**Kick-off: carton palletizing robot for small packing halls**

We build packing machinery and sell through dealers. Their customers stack cartons by hand and have no room for a fenced cell. We need a collaborative palletizing robot arm, delivered complete with carton gripper, stand and operator's controls. Plan for 200 a year. It is a middle-priced product: cost matters, but a dealer must be able to trust it for years.

**Work**
- Payload 10 kg at the tool face, gripper included; working radius 1,300 mm.
- Taped cartons up to 6.5 kg, with tops of 400 × 300 mm or larger.
- Two EUR pallets (1,200 × 800 mm), one on each side, no more than 750 mm apart. Loads reach 1,300 mm above the floor, pallet included.
- Seven cartons a minute when nobody is near.
- Infeed conveyors may slope by 10° in any direction.

**People**
- No fence. Contact forces must follow ISO/TS 15066, and a site's own scanner must be able to connect.
- An emergency stop must neither drop the carton nor let the arm sink.

**Site**
- Dry, dusty hall, 5 to 40 °C; the arm to IP54.
- One 230 V socket, 10 A, with 2 kW at most for the robot; compressed air at 6 bar.
- Station no longer than 1.8 m. It moves with an ordinary pallet truck, whose lowered forks are 85 mm high. The concrete floor may be drilled.

**Dealers**
- Two people lift the arm onto its stand: 50 kg at most.
- Their own grippers fit a tool face to ISO 9409-1-50-4-M6. Their own stands take four M8 screws on a 170 mm circle, with two 8 mm pins on the same circle.
- A dealer's fitter changes any joint with hand tools.

Processes and suppliers are open.

The designer's answer:

**1. What the pallets ask of the arm**

The shoulder sweeps a radius of 308. Stops 330 mm from the stand's middle would let a full load lean in by only 22, so the pallets stop at 370 and lie 740 apart. The farthest 400 × 300 carton then has its centre 1,109 mm from the base axis. Its top may lie anywhere from the first layer up to 1,300.

The load cases are:
- 10 kg held level at 1,300: 10 × 9.81 × 1.3 = 128 N m at the shoulder, before the arm's own weight.
- A brake closing on a moving arm.
- A person touched by the load.

**2. Six axes, and no lifting column**

A four-axis arm with parallelogram rods saves two drives, but its rods close like scissors beside people. Five axes keep a carton level, but can't follow a conveyor that slopes sideways. I take six plain hinges.

Upper arm 607, forearm 568 and wrist 125 add up to 1,300. At the farthest carton the first wrist axis stands √(1,109² − 191²) − 125 = 967 out, which leaves √(1,175² − 967²) = 667 up or down. The shoulder stands 967 above the floor, and the cup lips hang 185 below the wrist. The lips therefore reach from 115 to 1,449 there. A lifting column would add a drive, and the reach doesn't need it.

**3. One joint in three sizes**

Each joint has a strain wave gear, frameless motor, spring brake and two encoders round a hollow cable tube. A geared motor beside each joint would be cheaper, but makes a wider arm with more places to trap a hand.

| Joint | Gear | Rated / peak, N m | Brake × 101, N m |
|---|---|---|---|
| Base, shoulder | 32 | 280 / 433 | 505 |
| Elbow | 25 | 140 / 204 | 242 |
| Three wrists | 17 | 40 / 70 | 81 |

- **Shoulder:** size 25 fails, since 128 of its 140 N m would go to the payload alone. With 10 kg on top of gripper and hose, I estimate 315 N m for the stretched arm. That is over the rated torque and under the peak.
- **Elbow:** the same case gives an estimated 140 N m, exactly the rated torque. That leaves no margin for an error in the weights.
- **Wrist:** a carton centre 0.31 m from the first wrist axis asks 10 × 9.81 × 0.31 = 30 N m.
- **Motors:** at 70% gear efficiency, 280 N m needs 280 / (101 × 0.7) = 4.0 N m of the motor's 4.4. The elbow needs 2.0 of 2.0.
- **Bearings:** crossed rollers in the gear unit carry the tilting moment. Their rating must be confirmed with the supplier.

The wave generator sits rigidly on the motor shaft. The gear is therefore centred at assembly, by tightening the flange while the motor turns slowly.

**4. Links that come apart from outside**

Each output flange is a spigot in the next piece, held by radial countersunk screws under a rubber band. An axial bolt flange would stand out beyond the barrel. At 505 N m the most loaded of the sixteen M5 screws carries 2 × 505 / (16 × 0.064) = 986 N, or 69 MPa. One screw stands 1.5° out of step, so the joint fits only one way.

The links are hollow A356 castings. The upper arm's waist, 110 across with 5 mm walls, sees 12 MPa at 505 N m.

**5. Holding a taped carton**

Four 40 mm cups stand on 230 × 190, inside the smallest carton top. A cup on a tape seam leaks, so each has a self-closing valve. At an estimated −67 kPa two cups still hold 2 × 0.067 × π × 18.8² = 149 N, against 64 N for the 6.5 kg carton at rest, and 92 N for one of 7.5 kg as it is lifted. The sideways pull in the swing and at a stop has still to be worked out, and may cost speed. The ejector sits on the gripper, and its check valve keeps the vacuum.

**6. Working beside people**

With nothing in the safety socket, the tool keeps to 250 mm/s. Ten kilograms then strike a chest with 0.25 × √(25,000 × 10) = 125 N. Counting 25 kg of arm and load against a 40 kg body gives about 155 N, where 280 N is allowed for a short blow. ISO/TS 15066 gives the head no such allowance, so how the arm keeps off heads must be settled before release. A person trapped against a stack may be pressed with only 140 N at the chest and 110 N at the belly, but the base can give 433 / 1.109 = 390 N at the farthest carton, and more nearer in. The controller needs a safety-rated limit on each joint's torque beyond what weight and motion ask, and must back the arm off there; the force that is left must be measured with a gauge, and the limit may cost speed.

On a stop the motors brake the arm along its path, which keeps the carton on the cups. The longest stop is estimated at 0.85 s. After 1.2 s a relay cuts the power and the brakes close.

**7. A narrow stand, fixed to the floor**

The cabinet is 280 wide, which leaves 230 to each pallet. A 150 mm square column carries the arm, so the sheet metal carries none of the arm's load. Friction won't hold the base brake's 505 N m: 0.3 × 205 kg × 9.81 × 0.78 m gives 470 N m. Each levelling foot therefore has a floor anchor. With the anchors out, the feet wind down by 50 and lift the rails from 40 to 90 mm.

**8. Cables and hose**

Power at 48 V and a bus pass from board to board through the cable tubes and hollow links. Each board grips its leads, and the twist spreads along the slack in the tube. Air and the gripper's signal run in a 36 mm hose outside, in four holders. In the wrist's 12 mm bores the leads leave no room for an 8 mm air tube.

Peaks of 42 A at 48 V would make 2,016 W before losses and the 24 V supplies. The controller therefore caps the arm's current at 32 A. With 7 A at 24 V that makes 32 × 48 + 7 × 24 = 1,704 W, or 1,893 W from the socket with supplies of 90% efficiency. The other 107 W are left to the controller's own circuits.

**Making, at 200 a year**

- **Housings, upper arm, forearm:** sand cast over one core, then machined. The core must be held through the open ends.
- **Foot, flanges, carriers, drive plates, seal plates, cable tubes, encoder hubs, shafts, tool flange:** turned. Seats that must run true are cut in one setting.
- **Caps, hose holders:** injection moulded, with draft and no slides.
- **Frame:** sawn S235 tube and laser-cut plate, welded. The arm's seat is faced afterwards.
- **Cabinet, console:** 2 mm DC01, laser cut and bent; the louvred panel is punched.
- **Seam rings, gaskets:** cut from sheet; screw bands pressed in a mould.
- **Drive boards, tool board:** FR4, placed by machine.
- **Gripper:** aluminium; plate laser cut, adapter turned, manifold drilled from flat bar.
- **Bought:** gears, motors, brakes, encoders, bearings, seals, controller, screen, buttons, air parts, cups, hose.

**Assembly and service**

1. Bond in the stator. Fit carrier, rotor, seal plate and gear, then centre the flange.
2. From the rear, fit brake, encoders, drive plate and board. Run the joint in.
3. Weld the frame, anchor it, fit the controller and lower the cabinet over the column. Add panels and console.
4. Bolt down the foot and add joints and links outward, threading the leads and stretching each band over its screws.
5. Fit caps, gripper and hose. Calibrate, and test the stops.

To change a joint, pull the mains plug, prop the arm beyond it against falling, take off its cap and those of the joints next to it, unplug the leads, lift the bands at both ends and remove the radial screws.

**Check against the brief**

| Target | Verdict |
|---|---|
| 10 kg payload | Within peak torque: 315 of 433 N m at the shoulder. Not shown as a lasting load: the stretched shoulder is over its rated torque and the elbow at it, so mean torque and motor heat over the cycle have to be worked out |
| 1,300 mm radius | Met: 607 + 568 + 125, at shoulder height |
| Carton 6.5 kg | Met: about 7.5 kg is left after gripper and hose |
| Pallets within 750 mm | Met: 740 |
| Load height 1,300 mm | Reach met: lips get to 1,449 at the farthest carton. With the lips at 1,300 there, the upper arm's axis on one side passes only 23 above a full load's near edge, and its radius is 55: the far cartons must be laid first, and the clearance this leaves worked out and tested |
| Seven a minute | To be tested; a 7 s cycle is planned, and only with a scanner connected |
| 10° slopes | Met by the wrist joints: the planned cycle already turns the second by 25° |
| ISO/TS 15066; safe stop | Missed for a trapped person: 390 N or more against 110; blows to the head not yet ruled out; other blows and stop to be tested |
| Site's own scanner | Met: safety socket on the cabinet's end |
| IP54; 5 to 40 °C | To be tested |
| 230 V, 2 kW; air at 6 bar | Air met: the regulator takes 10 bar. Power met by the sum: 1,893 W, with the arm capped at 32 A; what the cap costs in cycle time is to be tested |
| Length 1.8 m | Met: 1,578, stop button to anchor lug |
| 85 mm forks | Met on a flat floor: 90 |
| Arm 50 kg | 40 kg budgeted; to be weighed |
| Tool face and foot | Met: four M6 and a 6 mm pin hole on 50, round a 31.5 recess; four 9 mm holes for M8 and two 8 mm pin holes on 170 |
| Joint change with hand tools | To be tested |
| Trusted for years | Not shown: gear life has to be calculated from the cycle's torques and speeds, and the leads' life tested |
| Middle price | Not costed |

**Trade-offs I accept**

- At full reach the controller holds shoulder and elbow to their peak torque, and they need an estimated 0.8 s to reach speed. The cap of 32 A may lengthen that.
- The leads in the joints wear. They last longest if pallet patterns keep to half a turn. The planned cycle takes the last wrist through a full one, so their life must be tested at that.
- The outside hose allows far less movement than the bare joints. If its slack doesn't serve every place on both pallets, its length or holders must change.

**Struck loads and trapped people**

The shoulder passes 62 inside the pallet's edge. A tall load that leans farther in will be struck. How far full loads lean must be measured before release.

The torque limit that a trapped person needs is still to be worked out: how the safety monitor gets each joint's torque over two channels, how close above the gear's friction the limit can stand, and how far the arm presses on before it backs off. The model that follows doesn't have this limit, and that holds up its release.

design.py (build123d, millimetres) builds the pieces and their assembly, and ends with product, the parts list, where each made piece names the folder of its shop programs. Its other words: bodies: what moves as one, the first standing still; joins: how the copies of a body hold; joints: a tree, each at 0 in the pose drawn; couples: gears, screws, belts and cables; cables: drawn only; order: each copy with the way it comes from, and how far; show: about six seconds of the product at work; stands: false if it is held, hung or bolted down; mounted: what a wall, door or bench holds; yearly: how many are made in a year; spec: the ratings, loads, sizes and flows of such a product; drives: what moves each axis; tools: tool points with their payload; unit: two parts of one bought reducer or screw; tolerances: datums, sizes and fits that matter, by piece. Part 1 of 4:

FILE: design.py
"""Collaborative carton palletizer: a six-axis arm of 10 kg and 1,300 mm, its vacuum gripper, hose, cabinet and console."""

import math
from collections import defaultdict
from dataclasses import dataclass, replace
from types import SimpleNamespace

from build123d import *


# ---------------------------------------------------------------- Axes and pose
MOUNT_Z = 790  # the arm's mounting face above the floor
SHOULDER_HEIGHT, UPPER_ARM, FOREARM, FLANGE_REACH = 177, 607, 568, 110
FOREARM_PLANE = 66  # beside J1
CABINET_ANGLE, UPPER_ARM_ANGLE, FOREARM_ANGLE = 28, 55, -21.5

# ---------------------------------------------------------------- Joint modules
# A module's z runs from the housing's front face toward its cap; its neck points along x.
# Fits, on the diameter
SLIP, BOND, REGISTER, CENTRING = 0.04, 0.06, 0.03, 0.01  # a coupling's spigot, a bonded seat, a pilot, and the two pilots that centre the motor shaft in the gear
JOURNAL, FLOAT = 0.01, 0.01  # a bearing is tight on its shaft; the encoder hub's slides in its bore, as the motor shaft's do in bores of H6
BAND_T = 1.5
SPLINE_Z, FRONT_BEARING_Z, SPRING_H, OUTPUT_SEAL_Z = 2, -5.5, 1, 0.5
PILOT_H, CARRIER_T, LEDGE_T, PLATE_T, SPACER_H, BOARD_T = 3, 8, 6, 6, 3, 1.6
CLIP_T, CLIP_GROOVE, CLIP_LAND, CLIP_DEPTH = 1, 1.1, 1.4, (0.5, 0.85)  # the rear bearing's retaining rings; depth in shaft and bore
COLLAR_CONE, LAND_CONE, FLANGE_CONE = (0.7, 2), (1.5, 3.5), (0.8, 2)  # depth and length of the lead-ins for the seals' lips
HUB_H, HUB_PILOT, HUB_PITCH, SET_SCREW = 4, 2.5, 0.5, (2, 4, 1.6)  # the encoders' hubs; the set screw's thread, length and height
HUB_CROWN, HUB_SLOT = 2, 4  # the output encoder's hub stands so far out of its bearing, with four slots for a socket key
READ_GAP, SHIM = 1, 0.5  # the shim under that hub is picked from 0.1 to 0.9, in tenths, to bring the ring within 0.1 of its gap
PILLAR, PILLAR_STUD, PLATE_DOWEL = 3, 10, (3, 8, 3)  # the dowel's diameter, length and height over the carrier
PILLAR_START, CARRIER_START, BRAKE_START, CAM_START = 60, 30, 90, 45  # degrees from the neck
MARK, MARK_ANGLE, MARK_FROM = (2, 0.6), 90, 3  # two dimples face each other across a joint at its zero
RING_KEY = 1.5  # one ring screw stands so many degrees out of step and clocks the joint
O_RING, SPIGOT_CHAMFER = 1.5, 2.1  # the chamfer squeezes the O-ring by 18% into the corner of the socket
BRIM_HOLES, SPLINE_HOLES = 12, 16  # the gear's two circles; size 17 has a screw in every second hole of the inner one
STRETCH = 0.98  # rubber rings are made so much smaller than their seats
RING_SUNK = 0.3  # the ring screws' heads lie under the band
SILL = 2  # the cored floor of the neck stands so much over the carrier's seat
FLATS_H, NOTCH_R = 8, 4.5  # how far the shaft's flats reach into the brake; the corners of the leads' notches
CAP_WALL, BADGE_H, CAP_GAP, DRAFT = 2.5, 0.5, 2, 1
GASKET_T, PAD_T = 3, 3.5  # free: the foam is squeezed by 33% under the cap, the gap pad by 14% under the board
READER, READER_SCREWS, READER_PEGS, READER_PEG, READER_SUNK = (10, 24, 3), 18, 9, 2, 1.5
BUS_LEAD, LEAD_GAP = 3, 1  # the bus lead's eight loose cores, and the air between it and the power leads
HEAVY_LEAD, LIGHT_LEAD = 3.6, 2.2  # over the insulation of fine-stranded FEP wire of 4 and 1.5 mm2
GUARD_WALL, GUARD_H = 1, 5  # the rubber ring in the cable tube's mouth
PITCH = {2: 0.4, 2.5: 0.45, 3: 0.5, 4: 0.7, 5: 0.8, 6: 1, 8: 1.25, 10: 1.5, 16: 2}
CLEARANCE = {2: 2.4, 2.5: 2.9, 3: 3.4, 4: 4.5, 5: 5.5, 6: 6.6, 8: 9}
HEAD = {2: 3.8, 2.5: 4.5, 3: 5.5, 4: 7, 5: 8.5, 6: 10, 8: 13}  # ISO 4762

# Drive boards, and where their sockets stand
BOARD_TURN = 30  # the board's x from the neck, so that its power stage lies between two pillars
# plugs: how far the leads arch over the board, to clear their plug and bend; inlet: the way by which the 48 V come
# lying: an inlet that lies flat under a low cap: its angle from -y, and how far from its pins and how high the wires leave its plug
LARGE_BOARD = SimpleNamespace(
    name="138", d=138, bore=26, holes_r=65, notch_x=48, notch_w=28, pad=(-30, 30, 20, 38), phases=6, poles=7.2, inlet="tube", lying=None, plugs=dict(power=32.5, motor=31),
    sockets=dict(tube_power=(-53, -2), neck_power=(53, -2), tube_bus=(-50, -22), neck_bus=(-20, -50), motor=(0, 43), brake=(36, -12), encoder=(16, -48)))
MEDIUM_BOARD = SimpleNamespace(
    name="106", d=106, bore=20, holes_r=49, notch_x=44, notch_w=26, pad=(-28, 28, 17, 33), phases=3.5, poles=5, inlet="neck", lying=(19, 24.5, 4.2), plugs=dict(power=25, motor=24),
    sockets=dict(tube_power=(-38, -9), neck_power=(31, 12), tube_bus=(-39, -21), neck_bus=(-16, -41), motor=(0, 36.1), brake=(26, -30), encoder=(14, -39)))
SMALL_BOARD = SimpleNamespace(
    name="79", d=79, bore=14, holes_r=35.5, notch_x=30, notch_w=22, pad=(-19, 19, 14, 28), phases=3.96, poles=5, inlet="neck", lying=None, plugs=dict(power=25, motor=25),
    sockets=dict(tube_power=(-27, -1.5), neck_power=(25.5, -1.5), tube_bus=(-32, -11.5), neck_bus=(-11, -31.5), motor=(0, 31.1), brake=(24, -9), encoder=(11, -28)))


class Module:
    """One size of joint. Screws are (thread, length, circle's radius); the stations along z follow from the sizes."""

    def __init__(s, **sizes):
        vars(s).update(sizes)
        s.r, s.neck_r = s.d / 2, s.d / 2 - 1
        s.band_r, s.room_r = s.neck_r - BAND_T, s.r - s.wall
        s.spigot_z = -s.gap - s.grip
        s.spline_end = SPLINE_Z + s.spline_h
        s.outer_z, s.outer_end = s.spline_end + 2, s.brim_z - s.brim_t
        s.cam_z = s.cam_end - s.cam_h
        s.seal_plate_z = s.brim_z + 0.5
        s.seal_plate_end = s.seal_plate_z + s.seal_plate_t
        s.stack_z = s.seal_plate_end + 1.5 + s.winding
        s.stack_end = s.stack_z + s.stack
        s.floor_z = s.stack_end + s.winding + PILOT_H + 1
        s.pilot_r = s.stator / 2 - 2
        s.carrier_z, s.ledge_z, s.brake_z = s.floor_z - PILOT_H, s.floor_z + LEDGE_T, s.floor_z + CARRIER_T
        s.rear_bearing_z = s.carrier_z + CLIP_LAND + CLIP_GROOVE
        s.rear_bearing_end = s.rear_bearing_z + s.bearing[2]
        s.brake_end = s.brake_z + s.brake_h
        s.hub_z = s.brake_end + s.hub_lift
        s.shaft_end, s.track_z = s.hub_z + HUB_H, s.hub_z + 2 * HUB_H
        s.plate_z = s.track_z + READ_GAP
        s.plate_end, s.tube_top = s.plate_z + PLATE_T, s.plate_z + s.tube_bearing[2]
        s.tube_shoulder = s.shaft_end + 1
        s.thread_z, s.hub_top = s.tube_shoulder + SHIM + HUB_PILOT, s.tube_top + HUB_CROWN
        s.board_z = s.plate_end + SPACER_H
        s.post_z = s.board_z + BOARD_T
        s.boss_z = s.post_z + s.post_h
        s.pillar_r, s.leg_r = s.board.holes_r, s.board.holes_r - 4.5
        s.flats, s.encoder_seat = s.bearing[0] - 2, s.bearing[0] - 1.5
        s.lead_r, s.riser_x = s.brake / 2 + 1 + s.motor_lead / 2, s.stator / 2 + 6.5 + s.power_lead / 2
        s.slant = math.degrees(math.atan((s.rim[1] - s.rim[0]) / s.d))
        s.rim_plane = Plane(Pos(0, 0, sum(s.rim) / 2) * Rot(0, -s.slant, 0))
        s.neck_mouth = Location(Plane((s.neck + s.gap, 0, s.axis), x_dir=(0, 0, 1), z_dir=(1, 0, 0)))


LARGE = Module(
    size=32, d=152, wall=5, axis=90, neck=97.5, top=200, rim=(138, 180), blend=10, gap=5.5, grip=14, bevel=(20, 12), dish=(4, 14), badge=15,
    spigot=128, ring_screw=(5, 20), screws=16, output_seal=(145, 7),
    gear=142, spline=110, spline_h=20, race_r=57.5, brim_z=50, brim_t=4, gear_screw=(5, 35, 66), flange_screw=(5, 45, 50),
    cam_seat=38, cam_end=21, cam_h=14, cam_screw=(4, 20, 23), collar=55, collar_h=8, seal_plate_t=7, shaft_seal=(63, 5),
    stator=115, air_gap=72, rotor_bore=42, stack=30, winding=7, bearing=(35, 47, 7), shaft_bore=30, carrier_screw=(4, 20),
    brake=88, brake_h=22, brake_screw=(4, 25, 39), hub_lift=2, tracks=(27, 33), leg=28, leg_screw=(4, 40), leg_angle=8, post_h=25, board=LARGE_BOARD,
    tube=28, tube_bore=23, tube_end=26, shim=37, tube_bearing=(30, 37, 4), power_lead=HEAVY_LEAD, through_lead=HEAVY_LEAD, motor_lead=2.6, slot=28,
    bearing_name="6807", tube_bearing_name="6706", motor_nm=4.4, brake_nm=5, rated=280, peak=433,
    grams=dict(flexspline=330, spline=610, cam=330, inner=740, outer=890, stator=1250, rotor=520, brake=680, disc=50, ring=28))
MEDIUM = Module(
    size=25, d=118, wall=4.5, axis=64, neck=72, top=155, rim=(102, 131), blend=6, gap=3.5, grip=12, bevel=(15, 9), dish=(2.5, 11), badge=13,
    spigot=98, ring_screw=(4, 16), screws=16, output_seal=(112, 6),
    gear=110, spline=85, spline_h=14, race_r=45, brim_z=38, brim_t=3, gear_screw=(4, 30, 51), flange_screw=(4, 35, 38.5),
    cam_seat=32, cam_end=15, cam_h=9, cam_screw=(3, 16, 19.25), collar=45, collar_h=7, seal_plate_t=5, shaft_seal=(55, 4),
    stator=85, air_gap=54, rotor_bore=34, stack=20, winding=5, bearing=(30, 42, 7), shaft_bore=24, carrier_screw=(3, 16),
    brake=68, brake_h=16, brake_screw=(3, 20, 30), hub_lift=1, tracks=(24, 29), leg=22, leg_screw=(3, 35), leg_angle=8, post_h=12, board=MEDIUM_BOARD,
    tube=22, tube_bore=18, tube_end=20, shim=28, tube_bearing=(25, 32, 4), power_lead=HEAVY_LEAD, through_lead=LIGHT_LEAD, motor_lead=2.2, slot=24,
    bearing_name="6806", tube_bearing_name="6705", motor_nm=2, brake_nm=2.4, rated=140, peak=204,
    grams=dict(flexspline=150, spline=250, cam=130, inner=330, outer=400, stator=480, rotor=210, brake=300, disc=25, ring=18))
SMALL = Module(
    size=17, d=90, wall=4, axis=64.5, neck=57, top=160, rim=(100, 130), blend=6, gap=3.5, grip=10, bevel=(5, 4), dish=(2, 12), badge=15,
    spigot=70, ring_screw=(3, 12), screws=8, output_seal=(82, 5),
    gear=80, spline=60, spline_h=10, race_r=31.5, brim_z=32, brim_t=2.5, gear_screw=(3, 25, 37), flange_screw=(3, 30, 27),
    cam_seat=22, cam_end=12, cam_h=7, cam_screw=(2.5, 12, 13.25), collar=32, collar_h=6, seal_plate_t=5, shaft_seal=(42, 4),
    stator=60, air_gap=36, rotor_bore=23, stack=20, winding=5, bearing=(20, 32, 7), shaft_bore=16, carrier_screw=(3, 16),
    brake=48, brake_h=16, brake_screw=(2.5, 20, 20.5), hub_lift=5, tracks=(19, 24), leg=20, leg_screw=(3, 40), leg_angle=11, post_h=25, board=SMALL_BOARD,
    tube=15, tube_bore=12, tube_end=14, shim=20, tube_bearing=(17, 23, 4), power_lead=LIGHT_LEAD, through_lead=LIGHT_LEAD, motor_lead=1.6, slot=20,
    bearing_name="6804", tube_bearing_name="6703", motor_nm=0.9, brake_nm=0.8, rated=40, peak=70,
    grams=dict(flexspline=65, spline=95, cam=50, inner=150, outer=200, stator=260, rotor=90, brake=150, disc=12, ring=10))
GEAR_RATIO = 101  # 200 and 202 teeth, the circular spline as output

# ---------------------------------------------------------------- Foot, links and tool flange
FOOT_D, FOOT_RIM, FOOT_CIRCLE, FOOT_POCKET, FOOT_DOWEL = 196, 14, 170, 26, 8
FOOT_DOWEL_DEPTH, DIAMOND_PRESS = 12, 0.02  # in the arm plate, where the diamond pin's shank is so much tight
FOOT_H = SHOULDER_HEIGHT - LARGE.axis
PLUG_Z, PLUG_X, PLUG_FLAT, PLUG_THREAD = 33, 77, 44, 20
UPPER_LENGTH = UPPER_ARM - LARGE.neck - LARGE.gap - MEDIUM.neck - MEDIUM.gap
UPPER_WAIST, UPPER_FLARE, UPPER_WALL = 110, (178, 412), 5  # the waist lies between the flares
FORE_LENGTH = FOREARM - SMALL.neck - SMALL.gap
FORE_D, FORE_ROOT, FORE_FLARE, FORE_WALL = 82, (100, 145), (400, 455), 5
ELBOW_MOUTH = LARGE.neck + LARGE.gap + LARGE.axis - MEDIUM.axis - FOREARM_PLANE
ELBOW_BACK, ELBOW_ROUND, ELBOW_BLEND = 60, 36, 8
# Tool face to ISO 9409-1-50-4-M6
TOOL_Z = SMALL.axis - FLANGE_REACH
TOOL_BOSS, TOOL_RECESS, TOOL_CIRCLE, TOOL_PIN = (63, 6.5), (31.5, 6.2), 50, 6
TOOL_ROOM_Z, TOOL_SOCKET_Z, ADAPTER_PLAY = -30, -22.5, 0.07
TOOL_BOARD = SimpleNamespace(d=58, holes_r=24, start=90, sockets=dict(bus=(19, 0), tool=(0, -19)))

# ---------------------------------------------------------------- Gripper: z from the tool face
ADAPTER_D, ADAPTER_T = 80, 6
GRIPPER, GRIPPER_CORNER = (265, 225, 6), 10
GRIPPER_UNDER = -ADAPTER_T - GRIPPER[2]
CUPS, CUP_D, CUP_Z, CUP_H, STEM_PORT_Z = (230, 190), 40, -75, 22, -38
STEM_TOP, STEM_THREAD_END = 18, -28
MANIFOLD, MANIFOLD_X = (30, 170, 20), -90
MANIFOLD_BORE_X, MANIFOLD_SCREW_X, MANIFOLD_SCREWS, MANIFOLD_PORTS = 5, -9, 120, (56, 69)
OUTLET_THREAD, OUTLET_PITCH, OUTLET_DRILL, OUTLET_H, OUTLET_BORE = 9.728, 0.907, 8.8, 18, 6  # G1/8 to ISO 228, and its fitting
EJECTOR, EJECTOR_AT, EJECTOR_SCREWS = (66, 28, 30), (0, -42), 50
RELIEF, RELIEF_X, RELIEF_SCREWS = (20, 44, 30), 90, 32  # takes the pull of the hose ahead of the ejector

# ---------------------------------------------------------------- Hose
HOSE_D, TAIL_D, HOSE_LIFT = 36, 22, 72
HOSE_GRIP = 0.6  # the holders squeeze its corrugations by so much
CLAMP_W, CLAMP_T, BRIDGE_H, LOCK_ANGLE = 22, 0.8, 16, 58
HOLDER_W, HOLDER_D, HOLDER_FOOT, HOLDER_EARS, HOLDER_SCREWS = 40, 54, (38, 32), 68, 56
HOLDER_WALL, HOLDER_BOSS, BRIDGE_SCREWS = 3.5, (8.4, 14), 16
HOLDER_H = HOSE_LIFT - BRIDGE_H
UPPER_CLAMPS, FORE_CLAMPS = (190, 396), (160, 472)

# ---------------------------------------------------------------- Cabinet: x along it, J1 at the origin
CABINET_X, CABINET_W, CABINET_TOP, DOOR_SEAM = (-590, 720), 280, 700, -85
SHEET, BEND_R, LIP, SHORT_LIP = 2, 2, 24, 12
FRAME_Z, RAIL, RAIL_WALL, OUTRIGGER, FLOOR_T = 100, 60, 5, 900, 12
OUTRIGGER_X, FEET_Y, RAIL_Y = (-621, 690), 420, 100
SPINDLE_TOP, ANCHOR_X, ANCHOR, FOOT_PLATE_T = 135, 58, (10, 70), 4  # wound out by 50, the feet let a pallet truck under the rails
PALLET, PALLET_PLAY = 1200, 5  # EUR pallet, EN 13698-1; the guides' slots take a 48 inch one too
GUIDE_Y, GUIDE_FLARE, GUIDE_T, GUIDE_SCREWS_Y, GUIDE_TRAVEL = (255, 530), (70, 30), 6, (280, 380), 12
GUIDE_EDGE = (OUTRIGGER_X[1] - OUTRIGGER_X[0] - PALLET - PALLET_PLAY) / 2
PALLET_STOP, GUIDE_TOE = 370, 90  # the guides' toes stop the pallet 62 outside the 308 that the shoulder sweeps, as full loads lean in
SENSOR, SENSOR_SCREWS, SENSOR_AT = (32, 20, 12), 25.4, (GUIDE_EDGE + GUIDE_TOE / 2, PALLET_STOP - 25)  # on a toe, set back from the pallet
COLUMN, COLUMN_WALL, ARM_PLATE, ARM_PLATE_T = 150, 8, 210, 19
SEAT_STOCK, SEAT_BOSS, SEAT_HOLE = 1, 100, 50  # the arm's seat is faced once the frame is welded, clamped through its hole
FLOOR_TOP, INSIDE_Y = FRAME_Z + FLOOR_T, CABINET_W / 2 - SHEET
PANEL_SCREWS_X = {"door": (-550, -125), "front": (-45, 200, 680), "back": (-550, 65, 680)}
PANEL_SCREWS_Z = (FRAME_Z + FLOOR_T / 2, CABINET_TOP - 15)
TOP_OPENING, CLINCH_HOLE = ARM_PLATE + 8, 6.4
COLLAR, COLLAR_SCREWS = 256, (238, 120)  # closes the opening round the column
# Each front panel hangs in the hood's lip by two headed pins, and is lifted off them
PANEL_PINS_X, PIN_HOLE, PIN_NECK, PIN_DROP = {"door": (-490, -185), "front": (15, 655)}, 5.4, 3, 1.4
PIN_CLINCH = 0.08  # the pins' serrated shanks are so much over their holes
PULL, PULL_AT = (90, 30, 18), (-335, 330)
RECESS_X, RECESS_Z, RECESS_DEPTH = (250, 630), (470, CABINET_TOP - SHORT_LIP - 2), 90
LOUVRE, LOUVRE_COUNT, LOUVRE_PITCH, LOUVRE_TOP = (70, 16, 6), (3, 8), (90, 33), 400
RECESS_Y = -INSIDE_Y + RECESS_DEPTH
# Units in the recess: (x, z, distance between their screws)
REGULATOR_AT, VALVE_AT, STRIP_AT, RECESS_HOLE = (530, 622, 30), (410, 622, 40), (450, 494, 150), (320, 560)
RECESS_HOLE_D, AIR_Y, AIR_STUB = 30, RECESS_Y - 20, 18
GAUGE_R, GAUGE_Z = 18, 72
GLAND_AT, GLAND_THREAD, GLAND_H, GLAND_TURN = (165, -104), 40, 62, 30  # the elbow is turned outward, and leads the hose clear of the arm plate
ARM_GLAND_X, ARM_GLAND_THREAD, ARM_CABLE = -250, 20, 12
CONTROLLER, CONTROLLER_X, CONTROLLER_SCREWS = (360, 160, 400), -330, (390, 110)
STOP_DELAY = 1.2  # seconds; the longest stop, lowering 10 kg at full reach and speed, takes 0.85
# On the end toward the conveyor, as (y, z): the clamp of mains cord and air tube, and the sockets for guard and conveyor
LINE_CLAMP, LINE_PITCH, LINE_GRIP, LINE_CLAMP_AT = (36, 20, 11), 20, 0.4, (AIR_Y - 10, 400)
FIELD_SOCKETS, FIELD_THREAD = {"Safety": (65, 190), "Conveyor": (100, 190)}, 16
EARTH_BAR, EARTH_BAR_AT, EARTH_SCREWS = (80, 10, 8), (-300, -108), 66
EARTH_STUDS, LUG_T, LUG_LENGTH = {"door": (-180, 260), "front": (-20, 260), "back": (-200, 620)}, 0.8, 18  # (x, z) on each panel
POST, POST_WALL, POST_Y, POST_FOOT, POST_SCREWS = 50, 5, 22, (54, 110, 6), 84
STAY, STAY_Z, STAY_SCREWS = (36, 30, 6), CABINET_TOP - 18, 16  # the block through which the post is screwed to the cabinet's upper edge
POST_SLOT = 9.5  # takes up the scatter of the weldments
POST_HOLES_Z, POST_HOLE = (170, 1070), 20
CONSOLE_Y, CONSOLE_Z, CONSOLE_DEPTH, CONSOLE_LEAN, CONSOLE_DROP = (-100, 200), (945, 1190), 138, 14, 90
CONSOLE_BACK = OUTRIGGER_X[0] - POST / 2 - SHEET
CONSOLE_SCREWS_Z = (1120, 1165)
# On the console's face: from its middle to the right, and up from its lower edge
SCREEN, SCREEN_AT, SCREEN_CUTOUT, SCREEN_SCREWS = (200, 146), (-30, 130), (176, 122), (188, 134)
BUTTON_X, BUTTONS_Y, STOP_AT, PANEL_HOLE = 102, (112, 162, 212), (104, 55), 22.5
SCREEN_GLASS, SCREEN_DEPTH, BUTTON_DEPTH, BEACON_STEM = (155, 92), 28, 36, 16
LEGEND, LEGEND_LABEL = (30, 48, 1), (27, 15, 1.5)
BEACON_X, BEACONS_Y, BEACON, BEACON_FOOT, BEACON_LENS, SOUNDER = -670, (-20, 120), (58, 98), (44, 12), (38, 74), (40, 11)
RELEASE_AT = (-710, 120)  # the brake release button, under the console
HATCH, HATCH_AT, HATCH_LAP, CABLE_NOTCH = 110, (125, 1030), 12, (32, 4)  # the console is wired through its back; its floor clears the grommet


# ================================================================ Sketches and holes
def sin(angle):
    return math.sin(math.radians(angle))


def cos(angle):
    return math.cos(math.radians(angle))


def tan(angle):
    return math.tan(math.radians(angle))


def outline(corners, plane=Plane.XZ):
    """A closed sketch through corners (u, v); a third number is a chamfer, or, if negative, a radius."""
    with BuildSketch(plane) as sketch:
        Polygon(*[c[:2] for c in corners], align=None)
        for u, v, size in (c for c in corners if len(c) > 2 and c[2]):
            corner = sketch.vertices().sort_by_distance((u, v, 0))[0]
            chamfer(corner, size) if size > 0 else fillet(corner, -size)
    return sketch.sketch


def ring(bore, outside, z0, z1, edge=0):
    """The half section of a ring."""
    return outline([(bore / 2, z0, edge * bool(bore)), (outside / 2, z0, edge), (outside / 2, z1, edge), (bore / 2, z1, edge * bool(bore))])


def bent_strip(path, plane):
    """The section of a folded sheet: path is its outside, and turns left at each bend."""
    points = [Vector(*p) for p in path]
    lefts = [Vector(0, 0, 1).cross(b - a).normalized() for a, b in zip(points, points[1:])]
    inside = [p + (a + b) * (SHEET / (1 + a.dot(b))) for p, a, b in zip(points, lefts[:1] + lefts, lefts + lefts[-1:])]
    bends = [0, *[1] * (len(path) - 2), 0]
    return outline([(p.X, p.Y, -(BEND_R + SHEET) * b) for p, b in zip(points, bends)] + [(p.X, p.Y, -BEND_R * b) for p, b in zip(inside, bends)][::-1], plane)


def on_circle(radius, count, start=0, z=0, flip=False):
    """Places on a bolt circle, looking up, or down if flip."""
    return [Rot(0, 0, start + 360 * k / count) * Pos(radius, 0, z) * Rot(180 * flip, 0, 0) for k in range(count)]


def facing(at, way):
    return Location(Plane(at, z_dir=way))


@dataclass(frozen=True)
class Drilling:
    """A hole that starts at place and runs down its z."""

    place: Location
    d: float
    depth: float
    tap: float = 0
    tap_depth: float = 0
    pitch: float = 0
    sink: float = 0
    counterbore: tuple = ()
    ream: bool = False
    through: bool = False

    def at(self, place):
        return replace(self, place=place * self.place)


def plain(places, d, depth, **more):
    return [Drilling(p, d, depth, **{"through": True, **more}) for p in places]


def tapped(places, thread, depth, through=False, pitch=0):
    pitch = pitch or PITCH[thread]
    return [Drilling(p, round(thread - pitch, 2), depth if through else math.ceil(depth + 2.5 * pitch), thread, depth, pitch, through=through) for p in places]


def drill(holes):
    """Cuts the holes from the part that is being built."""
    tools = []
    for h in holes:
        r = (h.tap or h.d) / 2
        if h.counterbore:
            side = [(h.counterbore[0] / 2, 0), (h.counterbore[0] / 2, -h.counterbore[1]), (r, -h.counterbore[1])]
        else:
            side = [(h.sink / 2, 0), (r, r - h.sink / 2)] if h.sink else [(r, 0)]
        if h.tap and not h.through:
            side += [(r, -h.tap_depth), (h.d / 2, -h.tap_depth)]
        side += [(r, -h.depth), (0, -h.depth)] if h.through else [(h.d / 2, -h.depth), (0, -h.depth - 0.3 * h.d)]
        section = Face(Wire.make_polygon([(u, 0, v) for u, v in [(0, 0.3), (side[0][0], 0.3), *side]]))
        tools.append(Solid.revolve(section, 360, Axis.Z).moved(h.place * Rot(0, 0, 90)))
    add(tools, mode=Mode.SUBTRACT)


# ================================================================ The coupling between two links
def ring_places(s, radius):
    """The radial screws of a coupling, looking outward."""
    angles = [360 * (k + 0.5) / s.screws + RING_KEY * (k == 0) for k in range(s.screws)]
    return [Rot(0, 0, a) * Pos(radius, 0, -s.gap - s.grip / 2) * Rot(0, 90, 0) for a in angles]


def zero_mark(radius, z):
    return plain([Rot(0, 0, MARK_ANGLE) * facing((radius, 0, z), (1, 0, 0))], *MARK, through=False)


def socket_holes(s):
    thread = s.ring_screw[0]
    screws = plain(ring_places(s, s.band_r), CLEARANCE[thread], s.band_r - s.spigot / 2 + 0.5, sink=round(2.24 * thread + 2 * RING_SUNK, 2))
    return screws + zero_mark(s.neck_r, s.spigot_z - MARK_FROM)


def spigot_bore(s):
    """Radius inside a hollow spigot."""
    return math.floor(s.band_r - s.ring_screw[1] - 1)


def spigot_holes(s, through=False):
    thread, length = s.ring_screw
    reach = s.spigot / 2 - (s.band_r - RING_SUNK - length)
    return tapped(ring_places(s, s.spigot / 2), thread, s.spigot / 2 - spigot_bore(s) + 0.5 if through else math.ceil(reach + 1.5 * PITCH[thread]), through)


def socket_corners(s):
    """From the band's shoulder over the mouth to the inner edge of the land that the spigot stands on."""
    return [(s.band_r, s.spigot_z), (s.band_r, -s.gap, 0.5), (s.spigot / 2, -s.gap, 0.5), (s.spigot / 2, s.spigot_z), (s.spigot / 2 - 3, s.spigot_z)]


def socket_cut(s):
    """The section of what is machined away at a socket."""
    return outline([*socket_corners(s)[:-1], (0, s.spigot_z), (0, 8), (s.neck_r + s.blend, 8), (s.neck_r + s.blend, s.spigot_z)])


def make_o_ring(s):
    with BuildPart() as part:
        Torus((s.spigot - O_RING) / 2, O_RING / 2)
    return part.part


def seam_ring_sizes(s):
    """Bore, outside and thickness: it grips the spigot, and fills the gap without touching the next piece."""
    return math.floor(STRETCH * s.spigot), s.d - 1, s.gap - 0.5


def make_seam_ring(s):
    bore, outside, thick = seam_ring_sizes(s)
    with BuildPart() as part:
        revolve(ring(bore, outside, -s.gap, thick - s.gap), Axis.Z)
    return part.part


def make_screw_band(s):
    """Drawn free; it is stretched by 2% onto its seat."""
    with BuildPart() as part:
        revolve(ring(math.floor(STRETCH * 4 * s.band_r) / 2, s.d, s.spigot_z + 0.3, -s.gap - 0.2), Axis.Z)
    return part.part


# ================================================================ Joint module: made pieces
def pillar_places(s, z):
    return on_circle(s.pillar_r, 3, PILLAR_START, z)


def carrier_places(s, z):
    return on_circle(s.pillar_r, 3, CARRIER_START, z)


def leg_screw_places(s, z):
    return on_circle(s.pillar_r, 3, PILLAR_START + s.leg_angle, z)


def brake_places(s, z):
    return on_circle(s.brake_screw[2], 3, BRAKE_START, z)


def brim_places(s, z):
    return on_circle(s.gear_screw[2], BRIM_HOLES, 180 / BRIM_HOLES, z, True)


def housing_bores(s):
    """The seats of output seal, gear, seal plate, stator and carrier, and the room behind them"""
    seal, shoulder = s.output_seal[0] / 2, OUTPUT_SEAL_Z + s.output_seal[1]
    return [(seal, 0, 0.5), (seal, shoulder), (s.gear / 2, shoulder, 0.3), (s.gear / 2, s.brim_z),
            (s.stator / 2 + 1, s.brim_z, 0.4), (s.stator / 2 + 1, s.seal_plate_end), (s.stator / 2, s.seal_plate_end, 0.3),
            (s.stator / 2, s.stack_end), (s.pilot_r, s.stack_end), (s.pilot_r, s.floor_z, 0.4), (s.room_r, s.floor_z), (s.room_r, s.top)]


def housing_skin(s):
    """Barrel and neck with their blend, longer than the housing at all three ends."""
    with BuildPart() as part:
        with Locations(Pos(0, 0, -10) * Rot(0, 0, 180)):
            Cylinder(s.r, s.rim[1] + 20, align=(Align.CENTER, Align.CENTER, Align.MIN))
        with Locations(Plane((0, 0, s.axis), x_dir=(0, 0, -1), z_dir=(1, 0, 0))):
            Cylinder(s.neck_r, s.neck + 8, align=(Align.CENTER, Align.CENTER, Align.MIN))
        fillet(part.edges().filter_by(GeomType.BSPLINE), s.blend)
    return part.part


def neck_room(s):
    """The hollow of the neck, and the slot that leads the cables past the motor"""
    with BuildPart() as part:
        with Locations(Plane((0, 0, s.axis), z_dir=(1, 0, 0))):
            Cylinder(s.spigot / 2 - 3, s.neck + 1, align=(Align.CENTER, Align.CENTER, Align.MIN))
        Cylinder(s.r, s.floor_z + SILL, align=(Align.CENTER, Align.CENTER, Align.MIN), mode=Mode.SUBTRACT)
        x, y = s.stator / 2 + 4.5, s.slot / 2
        extrude(outline([(x, -y, -3), (s.r + 1, -y), (s.r + 1, y), (x, y, -3)], Plane.XY.offset(s.axis - y)), s.floor_z + 5 - s.axis + y, dir=(0, 0, 1))
    return part.part


def housing_holes(s):
    thread, length, _ = s.gear_screw
    gear = tapped(brim_places(s, s.brim_z), thread, math.ceil(s.outer_z + length - s.brim_z + 1.5 * PITCH[thread]))
    carrier = tapped(carrier_places(s, s.floor_z), s.carrier_screw[0], s.carrier_screw[1] - LEDGE_T + 2)
    return gear + carrier + [h.at(s.neck_mouth) for h in socket_holes(s)] + zero_mark(s.r, MARK_FROM)


def make_housing(s):
    with BuildPart() as part:
        add(housing_skin(s))
        split(bisect_by=s.rim_plane, keep=Keep.BOTTOM)
        revolve(outline([(0, -11), (s.r + 5, -11), (s.r + 5, 0), *housing_bores(s), (0, s.top)]), Axis.Z, mode=Mode.SUBTRACT)
        add(neck_room(s), mode=Mode.SUBTRACT)
        revolve(s.neck_mouth * socket_cut(s), Axis((0, 0, s.axis), (1, 0, 0)), mode=Mode.SUBTRACT)
        drill(housing_holes(s))
    return part.part


def cap_body(s, wall=0):
    """The cap's outside down past its rim, or with a wall the room inside it."""
    (across, down), low = s.bevel, s.rim[0] - 10
    side = lambda z: s.r - wall - (z - s.rim[0]) * tan(DRAFT)
    shoulder, face = s.top - down - 0.45 * wall, side(s.top) + 0.55 * wall - across
    corners = [(0, low), (side(low), low), (side(shoulder), shoulder, -max(0.7 * down - wall, 1))]
    dish, slope = s.top - wall - s.dish[0], s.dish[1]
    if wall:
        corners += [(face - 0.5, s.top - wall, -1.5), (face - 2, s.top - wall), (face - 2 - slope, dish), (0, dish)]
    else:
        badge = [(s.badge + BADGE_H, dish), (s.badge, dish + BADGE_H), (s.badge - 2, dish + BADGE_H), (s.badge - 2 - BADGE_H, dish)]
        corners += [(face, s.top, -3), (face - 3, s.top), (face - 3 - slope, dish), *badge, (0, dish)]
    with BuildPart() as part:
        revolve(Rot(0, 0, 180) * outline(corners), Axis.Z)
    return part.part


CAP_POCKET_R = HEAD[PILLAR] / 2 + 0.4


def cap_bosses(s):
    """Three screw bosses, each tied to the skirt by a rib"""
    r, high = CAP_POCKET_R + 1.6, s.top - s.boss_z
    with BuildPart() as boss:
        Cone(r, r + high * tan(DRAFT), high, align=(Align.CENTER, Align.CENTER, Align.MIN))
        extrude(outline([(-0.8, 1), (0.8, 1), (0.8 + high * tan(DRAFT) / 1.5, high), (-0.8 - high * tan(DRAFT) / 1.5, high)], Plane.YZ), s.r - s.pillar_r, dir=(1, 0, 0))
    return [p * boss.part for p in pillar_places(s, s.boss_z)]


def cap_pockets(s):
    r, hole, high = CAP_POCKET_R, CLEARANCE[PILLAR] / 2, s.top - s.boss_z + 2
    with BuildPart() as pocket:
        revolve(outline([(0, 0), (hole, 0), (hole + 0.05, CAP_WALL), (r, CAP_WALL), (r + high * tan(DRAFT), high), (0, high)]), Axis.Z)
    return [p * pocket.part for p in pillar_places(s, s.boss_z)]


def make_cap(s):
    room = cap_body(s, CAP_WALL) - cap_bosses(s)
    with BuildPart() as part:
        add(cap_body(s))
        add([room, *cap_pockets(s)], mode=Mode.SUBTRACT)
        split(bisect_by=s.rim_plane.offset(CAP_GAP), keep=Keep.TOP)
    return part.part


def make_cap_gasket(s):
    """Closed-cell EPDM foam."""
    with BuildPart() as part:
        with BuildSketch():
            Ellipse((s.r - 0.4) / cos(s.slant), s.r - 0.4)
            Ellipse(s.room_r / cos(s.slant), s.room_r, mode=Mode.SUBTRACT)
        extrude(amount=GASKET_T)
    return part.part


def flange_section(s):
    """Spigot, land of the output seal, pilot for the circular spline, and the seats of the front bearing with its spring and of the cable tube"""
    r, rim, bearing, tube = (s.spigot - SLIP) / 2, SPLINE_Z + s.output_seal[1] + 3, s.bearing[1] / 2, s.tube_end / 2
    floor = FRONT_BEARING_Z - SPRING_H
    return outline([(tube, s.spigot_z, 0.3), (r, s.spigot_z, SPIGOT_CHAMFER), (r, rim - FLANGE_CONE[1]), (r - FLANGE_CONE[0], rim), (s.spline / 2, rim, 0.5), (s.spline / 2, SPLINE_Z),
                    (bearing, SPLINE_Z, 0.5), (bearing, floor), (tube, floor)])


def flange_holes(s):
    thread, _, radius = s.flange_screw
    return plain(on_circle(radius, s.screws, 0, s.spigot_z, True), CLEARANCE[thread], SPLINE_Z - s.spigot_z, counterbore=(2 * thread, thread + 0.5))


def make_output_flange(s):
    with BuildPart() as part:
        revolve(flange_section(s), Axis.Z)
        drill(flange_holes(s) + spigot_holes(s))
    return part.part


def tube_section(s):
    """Its front end is bonded into the flange up to the shoulder; its rear end has the pilot and the thread for the encoder's hub"""
    bore, r, end, front, rear = s.tube_bore / 2, s.tube / 2, s.tube_end / 2, FRONT_BEARING_Z - SPRING_H, s.tube_shoulder
    return outline([(bore, s.spigot_z), (end - BOND / 2, s.spigot_z, 0.3), (end - BOND / 2, front), (r, front), (r, rear), (end, rear), (end, s.tube_top, 0.4), (bore, s.tube_top)])


def hub_thread(s, male):
    return [thread(male, s.tube_end, s.tube_top, s.thread_z, HUB_PITCH)]


def make_cable_tube(s):
    with BuildPart() as part:
        revolve(tube_section(s), Axis.Z)
    return part.part


def hub_section(s, bore=0):
    """Screwed onto the tube against its shim, with low-strength thread lock. The output ring's seat and the journal of its bearing are turned together"""
    z, seat, journal, pilot = s.tube_shoulder, s.tracks[0] - READER[0] / 2 - BOND / 2, (s.tube_bearing[0] + JOURNAL) / 2, (s.tube_end + REGISTER) / 2
    bore, recess, crown = (bore or s.tube_end) / 2, s.shim / 2 + 0.5, (s.tube_end / 2 + 0.1, s.tube_bearing[0] / 2 - 0.2)
    return outline([(pilot, z + SHIM), (recess, z + SHIM), (recess, z), (seat + 1.5, z), (seat + 1.5, z + 1), (seat, z + 1), (seat, s.track_z, 0.3), (journal + 0.8, s.track_z),
                    (journal + 0.8, s.plate_z), (journal, s.plate_z), (journal, s.tube_top - 0.3), (crown[1], s.tube_top), (crown[1], s.hub_top), (crown[0], s.hub_top),
                    (crown[0], s.tube_top), (bore, s.tube_top), (bore, s.thread_z), (pilot, s.thread_z)])


def make_encoder_hub(s):
    """The key reaches its crown from the rear, clear of ring and bearing, and tightens it to 2 N m or takes it off."""
    with BuildPart() as part:
        revolve(hub_section(s), Axis.Z)
        with Locations(*on_circle(s.tube_end / 2, 4, 0, s.tube_top)):
            Box(2 * HUB_SLOT, HUB_SLOT, HUB_CROWN, align=(Align.CENTER, Align.CENTER, Align.MIN), mode=Mode.SUBTRACT)
    return part.part


def land_cone(s, stock=0):
    """The two ends of the lead-in to the shaft seal's land."""
    (deep, long), z = LAND_CONE, s.brim_z - 0.5
    return [(s.collar / 2 - deep, z - long), (s.collar / 2 + stock, z + long * stock / deep)]


def shaft_section(s, stock=0):
    """Journal, cam seat, collar, waist, seal land, rotor seat, journal, brake hub and encoder seat; what is ground may be given stock"""
    journal, seat, collar, rotor, hub = (s.bearing[0] + JOURNAL) / 2 + stock, s.cam_seat / 2 + stock, s.collar / 2 + stock, (s.rotor_bore - BOND) / 2, s.bearing[0] / 2 - 0.25
    front, rear, waist, encoder = FRONT_BEARING_Z + s.bearing[2], s.rear_bearing_end + CLIP_GROOVE + CLIP_LAND, s.cam_end + s.collar_h, (s.encoder_seat - REGISTER) / 2 + stock / 2
    (deep, long), cone = COLLAR_CONE, land_cone(s, stock)
    return outline([(s.shaft_bore / 2, FRONT_BEARING_Z, 0.3), (journal, FRONT_BEARING_Z, 0.5 + stock), (journal, front), (seat, front, 0.3 + stock), (seat, s.cam_end),
                    (s.collar / 2 - deep, s.cam_end), (collar, s.cam_end + long * (1 + stock / deep)), (collar, waist), (s.cam_seat / 2, waist), (s.cam_seat / 2, cone[0][1]), *cone,
                    (collar, s.stack_z - 1, 0.5 + stock), (rotor, s.stack_z - 1, -0.5), (rotor, s.rear_bearing_z, 0.3), (journal, s.rear_bearing_z), (journal, rear), (hub, rear + 1),
                    (hub, s.hub_z), (encoder, s.hub_z), (encoder, s.shaft_end, 0.3), (s.shaft_bore / 2, s.shaft_end, 0.3)])


def shaft_groove(s):
    """The retaining ring's groove: the diameter of its floor, and its two flanks."""
    return s.bearing[0] - 2 * CLIP_DEPTH[0], s.rear_bearing_end, s.rear_bearing_end + CLIP_GROOVE


def shaft_holes(s):
    return tapped(on_circle(s.cam_screw[2], 4, CAM_START, s.cam_end, True), s.cam_screw[0], s.collar_h, True)


def make_motor_shaft(s):
    with BuildPart() as part:
        revolve(shaft_section(s), Axis.Z)
        floor, z0, z1 = shaft_groove(s)
        revolve(ring(floor, s.collar, z0, z1), Axis.Z, mode=Mode.SUBTRACT)
        with Locations(*on_circle(s.flats / 2, 2, 0, s.brake_end - FLATS_H)):
            Box(5, s.flats, 3 * FLATS_H, align=(Align.MIN, Align.CENTER, Align.MIN), mode=Mode.SUBTRACT)
        drill(shaft_holes(s))
    return part.part


def seal_plate_section(s):
    """Keeps the gear's grease from the motor"""
    r, (seat, high) = s.stator / 2 + 1 - BOND / 2, s.shaft_seal
    return outline([(seat / 2, s.seal_plate_z, 0.4), (r, s.seal_plate_z, 0.3), (r, s.seal_plate_end, 0.6), (s.collar / 2 + 1.5, s.seal_plate_end),
                    (s.collar / 2 + 1.5, s.seal_plate_z + high), (seat / 2, s.seal_plate_z + high)])


def make_seal_plate(s):
    with BuildPart() as part:
        revolve(seal_plate_section(s), Axis.Z)
    return part.part


def carrier_section(s):
    """Holds the rear bearing between a lip and a retaining ring, carries the brake, and centres the drive plate's legs"""
    seat, pilot, spigot = s.bearing[1] / 2, s.pilot_r - CENTRING / 2, s.leg_r - REGISTER / 2
    return outline([(seat, s.carrier_z, 0.3), (pilot, s.carrier_z, 0.5), (pilot, s.floor_z), (s.room_r - 1, s.floor_z, 0.5), (s.room_r - 1, s.ledge_z, 0.5), (spigot, s.ledge_z),
                    (spigot, s.brake_z, 0.3), (seat - 2, s.brake_z, 0.3), (seat - 2, s.rear_bearing_end), (seat, s.rear_bearing_end)])


def carrier_groove(s):
    return s.bearing[1] + 2 * CLIP_DEPTH[1], s.rear_bearing_z - CLIP_GROOVE, s.rear_bearing_z


def dowel_place(s, z):
    """Under the leg that stands opposite the neck."""
    return Pos(-s.pillar_r, 0, z)


def carrier_holes(s):
    brake, legs = tapped(brake_places(s, s.brake_z), s.brake_screw[0], CARRIER_T + PILOT_H, True), tapped(leg_screw_places(s, s.ledge_z), s.leg_screw[0], LEDGE_T, True)
    return brake + legs + plain(carrier_places(s, s.ledge_z), CLEARANCE[s.carrier_screw[0]], LEDGE_T) + plain([dowel_place(s, s.ledge_z)], PLATE_DOWEL[0], LEDGE_T, ream=True)


def notch(x, width):
    """The way of the leads past a plate, open toward the neck."""
    return outline([(x, -width / 2, -NOTCH_R), (x + 60, -width / 2), (x + 60, width / 2), (x, width / 2, -NOTCH_R)], Plane.XY)


def carrier_notch(s):
    return s.brake / 2 - 2, s.slot


def make_brake_carrier(s):
    with BuildPart() as part:
        revolve(carrier_section(s), Axis.Z)
        revolve(ring(0, *carrier_groove(s)), Axis.Z, mode=Mode.SUBTRACT)
        extrude(notch(*carrier_notch(s)), s.top, dir=(0, 0, 1), mode=Mode.SUBTRACT)
        drill(carrier_holes(s))
    return part.part


def reader_places(s, z, apart=READER_SCREWS):
    return [Pos(s.tracks[0], side * apart / 2, z) for side in (-1, 1)]


def leg_screw_z(s):
    """Under its head; its tip ends inside the carrier."""
    return s.floor_z + 0.7 + s.leg_screw[1]


def plate_holes(s):
    thread = s.leg_screw[0]
    legs = plain(leg_screw_places(s, s.plate_end), CLEARANCE[thread], s.plate_end - s.ledge_z, counterbore=(2 * thread, round(s.plate_end - leg_screw_z(s), 1)))
    reader = plain(reader_places(s, s.plate_end), CLEARANCE[2], PLATE_T, counterbore=(4.2, READER_SUNK)) + plain(reader_places(s, s.plate_end, READER_PEGS), READER_PEG, PLATE_T, ream=True)
    return legs + reader + tapped(pillar_places(s, s.plate_end), PILLAR, 7)


def plate_section(s):
    """A cup, of whose wall three legs are left; the cable tube's bearing slides in its floor"""
    r, seat, lip = s.room_r - 1, (s.tube_bearing[1] + FLOAT) / 2, s.tube_top + 0.5
    return outline([(s.leg_r, s.ledge_z, 0.3), (r, s.ledge_z, 0.3), (r, s.plate_end, 0.5), (seat - 1, s.plate_end, 0.3), (seat - 1, lip), (seat, lip), (seat, s.plate_z, 0.3), (s.leg_r, s.plate_z)])


def plate_notch(s):
    return max(s.board.notch_x - 2, s.brake / 2), s.board.notch_w


def reader_slot(s):
    return s.tracks[0] - READER[0] / 2 - 0.5, READER[1] + 2 * NOTCH_R


def make_drive_plate(s):
    """Centres the output encoder on its reader, and leads the board's heat down its legs into carrier and housing"""
    with BuildPart() as part:
        revolve(plate_section(s), Axis.Z)
        with BuildSketch(Plane.XY.offset(s.ledge_z)):
            Circle(s.room_r)
            with PolarLocations(s.pillar_r, 3, PILLAR_START):
                Rectangle(s.leg, s.leg, mode=Mode.SUBTRACT)
        extrude(amount=s.plate_z - s.ledge_z, mode=Mode.SUBTRACT)
        extrude(notch(*plate_notch(s)), s.top, dir=(0, 0, 1), mode=Mode.SUBTRACT)
        extrude(Pos(0, 0, s.plate_z) * notch(*reader_slot(s)), READER[2], dir=(0, 0, 1), mode=Mode.SUBTRACT)
        with Locations(dowel_place(s, s.ledge_z)):
            Box(s.leg, PLATE_DOWEL[0] + REGISTER, 2 * PLATE_DOWEL[2] + 1, mode=Mode.SUBTRACT)
        drill(plate_holes(s))
    return part.part


def board_holes(board):
    return on_circle(board.holes_r, 3, PILLAR_START - BOARD_TURN)


def make_drive_board(board):
    with BuildPart() as part:
        with BuildSketch():
            Circle(board.d / 2)
            Circle(board.bore / 2, mode=Mode.SUBTRACT)
            add(Rot(0, 0, -BOARD_TURN) * notch(board.notch_x, board.notch_w), mode=Mode.SUBTRACT)
            with Locations(*board_holes(board)):
                Circle(1.6, mode=Mode.SUBTRACT)
        extrude(amount=BOARD_T)
    return part.part


# ================================================================ Joint module: bought parts
def turned(section, holes=()):
    with BuildPart() as part:
        revolve(section, Axis.Z)
        if holes:
            drill(holes)
    return part.part


def pitch_r(s):
    """A strain wave gear's size is its pitch diameter in tenths of an inch."""
    return round(s.size * 1.27, 1)


def gear_holes(s, z, depth):
    return plain(brim_places(s, z), CLEARANCE[s.gear_screw[0]], depth)


def make_flexspline(s):
    r, brim, web = pitch_r(s), (s.gear - REGISTER) / 2, s.brim_z - 1
    return turned(outline([(r - 0.8, s.cam_z - 1), (r, s.cam_z - 1), (r, web - 0.8), (s.race_r + 1, web - 0.8), (s.race_r + 1, s.outer_end), (brim, s.outer_end), (brim, s.brim_z, 0.6),
                           (s.race_r + 1, s.brim_z), (s.race_r + 1, web), (r - 0.8, web)]), gear_holes(s, s.outer_end, s.brim_t))


def make_circular_spline(s):
    holes = plain(on_circle(s.flange_screw[2], SPLINE_HOLES, 0, SPLINE_Z, True), CLEARANCE[s.flange_screw[0]], s.spline_h)
    return turned(ring(2 * pitch_r(s) + 0.2, s.spline - CENTRING, SPLINE_Z, s.spline_end, 0.5), holes)


def make_wave_generator(s):
    """The cam with its thin bearing."""
    r, bore, holes = pitch_r(s) - 0.85, s.cam_seat / 2, plain(on_circle(s.cam_screw[2], 4, CAM_START, s.cam_z, True), CLEARANCE[s.cam_screw[0]], s.cam_h)
    balls = r - 0.16 * r
    return turned(outline([(bore, s.cam_z), (balls, s.cam_z), (balls, s.cam_z + 1.5), (r - 1, s.cam_z + 1.5), (r - 1, s.cam_z), (r, s.cam_z), (r, s.cam_end), (r - 1, s.cam_end),
                           (r - 1, s.cam_end - 1.5), (balls, s.cam_end - 1.5), (balls, s.cam_end), (bore, s.cam_end, 0.6)]), holes)


def roller_track(s, play):
    middle, half = (s.outer_z + s.outer_end) / 2, s.size / 8
    return [(s.race_r + play, middle - half), (s.race_r + half * 0.9 + play, middle), (s.race_r + play, middle + half)]


def inner_ring_holes(s):
    return tapped(on_circle(s.flange_screw[2], SPLINE_HOLES, 0, s.spline_end, True), s.flange_screw[0], 10 + (s is LARGE))


def make_roller_inner_ring(s):
    """With its crossed rollers."""
    bore, end = pitch_r(s) + 1, s.outer_end - 0.5
    return turned(outline([(bore, s.spline_end), (s.race_r, s.spline_end), *roller_track(s, 0), (s.race_r, end), (bore, end)]), inner_ring_holes(s))


def make_roller_outer_ring(s):
    r = (s.gear - REGISTER) / 2
    section = outline([(s.race_r + 0.05, s.outer_z), *roller_track(s, 0.05), (s.race_r + 0.05, s.outer_end), (r, s.outer_end), (r, s.outer_z, 0.3)])
    return turned(section, gear_holes(s, s.outer_z, s.outer_end - s.outer_z))


def ball_track(bearing, play):
    bore, outside, wide = bearing
    high = (outside - bore) / 2
    r, crown = bore / 2 + 0.3 * high + play, bore / 2 + 0.7 * high + play
    return [(r, 0), (r, 0.25 * wide), (crown, 0.375 * wide), (crown, 0.625 * wide), (r, 0.75 * wide), (r, wide)]

def make_ball_inner_ring(bearing):
    """With its balls."""
    return turned(outline([(bearing[0] / 2, bearing[2], 0.3), (bearing[0] / 2, 0, 0.3), *ball_track(bearing, 0)]))


def make_ball_outer_ring(bearing):
    return turned(outline([(bearing[1] / 2, bearing[2], 0.3), (bearing[1] / 2, 0, 0.3), *ball_track(bearing, 0.05)]))


def make_shaft_clip(s):
    """A spiral ring, drawn closed"""
    return turned(ring(shaft_groove(s)[0], s.bearing[0] + 2.4, 0, CLIP_T))


def make_bore_clip(s):
    """A spiral ring, drawn closed"""
    return turned(ring(s.bearing[1] - 3, carrier_groove(s)[0], 0, CLIP_T))


def make_wave_spring(s):
    """Drawn flat, at its fitted height"""
    return turned(ring(s.bearing[1] - 5, s.bearing[1] - 0.8, 0, SPRING_H))


def make_lip_seal(shaft, outside, high):
    """Lip and skin are drawn as fitted, without their oversize"""
    a, b = shaft / 2, outside / 2
    return turned(outline([(b, 0, 0.5), (b, high, 0.5), (b - 1.2, high), (b - 1.2, 1.2), (a + 1.8, 1.2), (a + 1.2, high - 0.5), (a, high - 1), (a, high - 1.6), (a + 0.8, 0)]))


def make_shaft_seal(s):
    return make_lip_seal(s.collar, *s.shaft_seal)


def make_output_seal(s):
    return make_lip_seal(s.spigot - SLIP, *s.output_seal)


def make_stator(s):
    """Eighteen slots, and the potted ends of the winding."""
    with BuildPart() as part:
        revolve(ring(s.air_gap, s.stator - BOND, s.stack_z, s.stack_end, 0.5), Axis.Z)
        with Locations(*on_circle(s.air_gap / 2, 18, 0, s.stack_z)):
            Box(3, 2, 3 * s.stack, mode=Mode.SUBTRACT)
        revolve(ring(s.air_gap + 4, s.stator - 6, s.stack_z - s.winding, s.stack_end + s.winding, 1), Axis.Z)
    return part.part


def make_rotor(s):
    """Sixteen magnets on a steel sleeve."""
    with BuildPart() as part:
        revolve(outline([(s.rotor_bore / 2, s.stack_z - 1, 0.6), (s.air_gap / 2 - 0.5, s.stack_z - 1), (s.air_gap / 2 - 0.5, s.stack_end + 1), (s.rotor_bore / 2, s.stack_end + 1)]), Axis.Z)
        with Locations(*on_circle(s.air_gap / 2, 16, 0, s.stack_z)):
            Box(5, 1, 3 * s.stack, mode=Mode.SUBTRACT)
    return part.part


def brake_disc_r(s):
    return s.brake_screw[2] - s.brake_screw[0] - 1


def make_brake(s):
    """Magnet body, armature and end plate, with the room for the disc between the last two."""
    thread = s.brake_screw[0]
    bore, r, end = s.bearing[0] / 2 + 1, s.brake / 2, s.brake_end
    section = outline([(bore, s.brake_z), (r, s.brake_z, 0.5), (r, end - 9), (r - 1, end - 9), (r - 1, end - 2), (r, end - 2), (r, end), (bore, end), (bore, end - 2.9),
                       (brake_disc_r(s) + 0.5, end - 2.9), (brake_disc_r(s) + 0.5, end - 6.1), (bore, end - 6.1)])
    return turned(section, plain(brake_places(s, end), CLEARANCE[thread], s.brake_h, counterbore=(HEAD[thread] + 0.4, thread)))


def make_brake_disc(s):
    with BuildPart() as part:
        with BuildSketch(Plane.XY.offset(s.brake_end - 6)):
            with BuildSketch(mode=Mode.PRIVATE) as hub:
                Circle(s.bearing[0] / 2 - 0.2)
                Rectangle(s.flats + 0.1, 2 * s.flats, mode=Mode.INTERSECT)
            Circle(brake_disc_r(s))
            add(hub.sketch, mode=Mode.SUBTRACT)
        extrude(amount=3)
    return part.part


def set_screw_place(s):
    """Its tip bears on the flat that looks away from the neck."""
    return facing((-s.flats / 2 - SET_SCREW[1], 0, s.hub_z + SET_SCREW[2]), (-1, 0, 0))


def set_screw_holes(s):
    return tapped([set_screw_place(s)], SET_SCREW[0], SET_SCREW[1], True)


def make_motor_encoder_ring(s):
    bore, hub, (inner, outer), z, web = s.encoder_seat / 2, s.flats / 2 + SET_SCREW[1], s.tracks, s.hub_z, s.shaft_end - 1
    return turned(outline([(bore, z, 0.2), (hub, z), (hub, web), (outer, web), (outer, s.track_z), (inner, s.track_z), (inner, s.shaft_end), (bore, s.shaft_end)]), set_screw_holes(s))


def make_output_encoder_ring(s):
    return turned(ring(2 * s.tracks[0] - READER[0], 2 * s.tracks[0] - 2, s.shaft_end + 2, s.track_z, 0.3))


def make_encoder_shim(s):
    """DIN 988."""
    return turned(ring(s.tube_end + 0.1, s.shim, s.tube_shoulder, s.tube_shoulder + SHIM))


def reader_holes():
    return tapped([Pos(0, side * READER_SCREWS / 2, READER[2]) for side in (-1, 1)], 2, READER[2], True)


def block(size, holes, z=Align.MIN):
    with BuildPart() as part:
        Box(*size, align=(Align.CENTER, Align.CENTER, z))
        drill(holes)
    return part.part


def make_encoder_reader():
    """Two pegs locate it in the drive plate."""
    with BuildPart() as part:
        add(block(READER, reader_holes()))
        with Locations(*on_circle(READER_PEGS / 2, 2, 90, READER[2])):
            Cylinder((READER_PEG - REGISTER) / 2, 2, align=(Align.CENTER, Align.CENTER, Align.MIN))
    return part.part


def lane(lead):
    """How far a power lead lies beside the bus lead."""
    return (BUS_LEAD + lead) / 2 + LEAD_GAP


def lead_holes(s, z, depth):
    return plain([Pos(0, 0, z)], BUS_LEAD, depth) + plain(on_circle(lane(s.through_lead), 2, 90, z), s.through_lead, depth)


def make_guard_ring(s):
    """Keeps the leads off the tube's edge, and lets them slide and turn. Drawn free, 3% over the tube's bore. Its slit is drawn shut"""
    r, bore = 1.03 * s.tube_bore / 2, s.tube_bore / 2 - GUARD_WALL
    return turned(outline([(bore, -GUARD_H, -0.4), (r, -GUARD_H, 0.5), (r, 0), (r + 1, 0), (r + 1, 1), (bore, 1, -1)]))


def make_board_grip(s):
    """Put round the leads and buttoned into the board's bore, so that their twist stays away from the plugs. Its slit is drawn shut"""
    r, low = s.board.bore / 2, -BOARD_T
    return turned(outline([(0, low - 2), (r - 0.5, low - 2), (r + 0.8, low - 0.5), (r + 0.8, low), (r + 0.25, low), (r + 0.25, 0), (r + 1.5, 0), (r + 1.5, 2, -0.8), (0, 2)]), lead_holes(s, 2, 4 + BOARD_T))


def make_gap_pad(board):
    x0, x1, y0, y1 = board.pad
    with BuildPart() as part:
        with Locations(((x0 + x1) / 2, (y0 + y1) / 2)):
            Box(x1 - x0, y1 - y0, PAD_T, align=(Align.CENTER, Align.CENTER, Align.MIN))
    return part.part


def make_pillar(high):
    """A hexagon spacer with a stud below and a thread above."""
    with BuildPart() as part:
        with BuildSketch():
            RegularPolygon(HEAD[PILLAR] / 2, 6, major_radius=False, rotation=30)
        extrude(amount=high)
        revolve(outline([(0, 0), (0, -PILLAR_STUD), (PILLAR / 2, -PILLAR_STUD, 0.35), (PILLAR / 2, 0)]), Axis.Z)
        drill(plain([Pos(0, 0, high)], PILLAR, 9))
    return part.part


# ================================================================ Standard parts
def make_screw(standard, d, length):
    """ISO 4762 cap, ISO 7380 button head, ISO 10642 countersunk and ISO 4026 set screws."""
    tip = [(0, -length), (d / 2, -length, min(0.12 * d, 0.6))]
    if standard == "ISO4762":
        head, top, key = [(d / 2, 0), (HEAD[d] / 2, 0), (HEAD[d] / 2, d, 0.1 * d)], d, 0.8 * d
    elif standard == "ISO7380":
        head, top, key = [(d / 2, 0), (0.95 * d, 0), (0.95 * d, 0.1 * d), (0.75 * d, 0.35 * d), (0.4 * d, 0.55 * d)], 0.55 * d, 0.6 * d
    else:
        head, top, key = [(d / 2, -0.62 * d), (1.12 * d, 0)] if standard == "ISO10642" else [(d / 2, 0)], 0, 0.55 * d
    with BuildPart() as part:
        revolve(outline([*tip, *head, (0, top)]), Axis.Z)
        with BuildSketch(Plane.XY.offset(top)):
            RegularPolygon(key / 2, 6, major_radius=False)
        extrude(amount=-0.45 * d, mode=Mode.SUBTRACT)
    return part.part


def make_nut(thread, across, high):
    with BuildPart() as part:
        with BuildSketch():
            RegularPolygon(across / 2, 6, major_radius=False)
            Circle(thread / 2, mode=Mode.SUBTRACT)
        extrude(amount=high)
    return part.part


def make_clinch_nut():
    return turned(outline([(2.5, -0.9), (CLINCH_HOLE / 2, -0.9), (CLINCH_HOLE / 2, 0), (4.35, 0), (4.35, 2), (2.5, 2)]))


def make_stud():
    """A self-clinching stud M5x12."""
    return turned(outline([(0, 0), (2.5, 0), (2.5, 12, 0.6), (0, 12)]))


def make_dowel(d, length):
    return turned(ring(0, d, 0, length, min(0.1 * d, 0.6)))
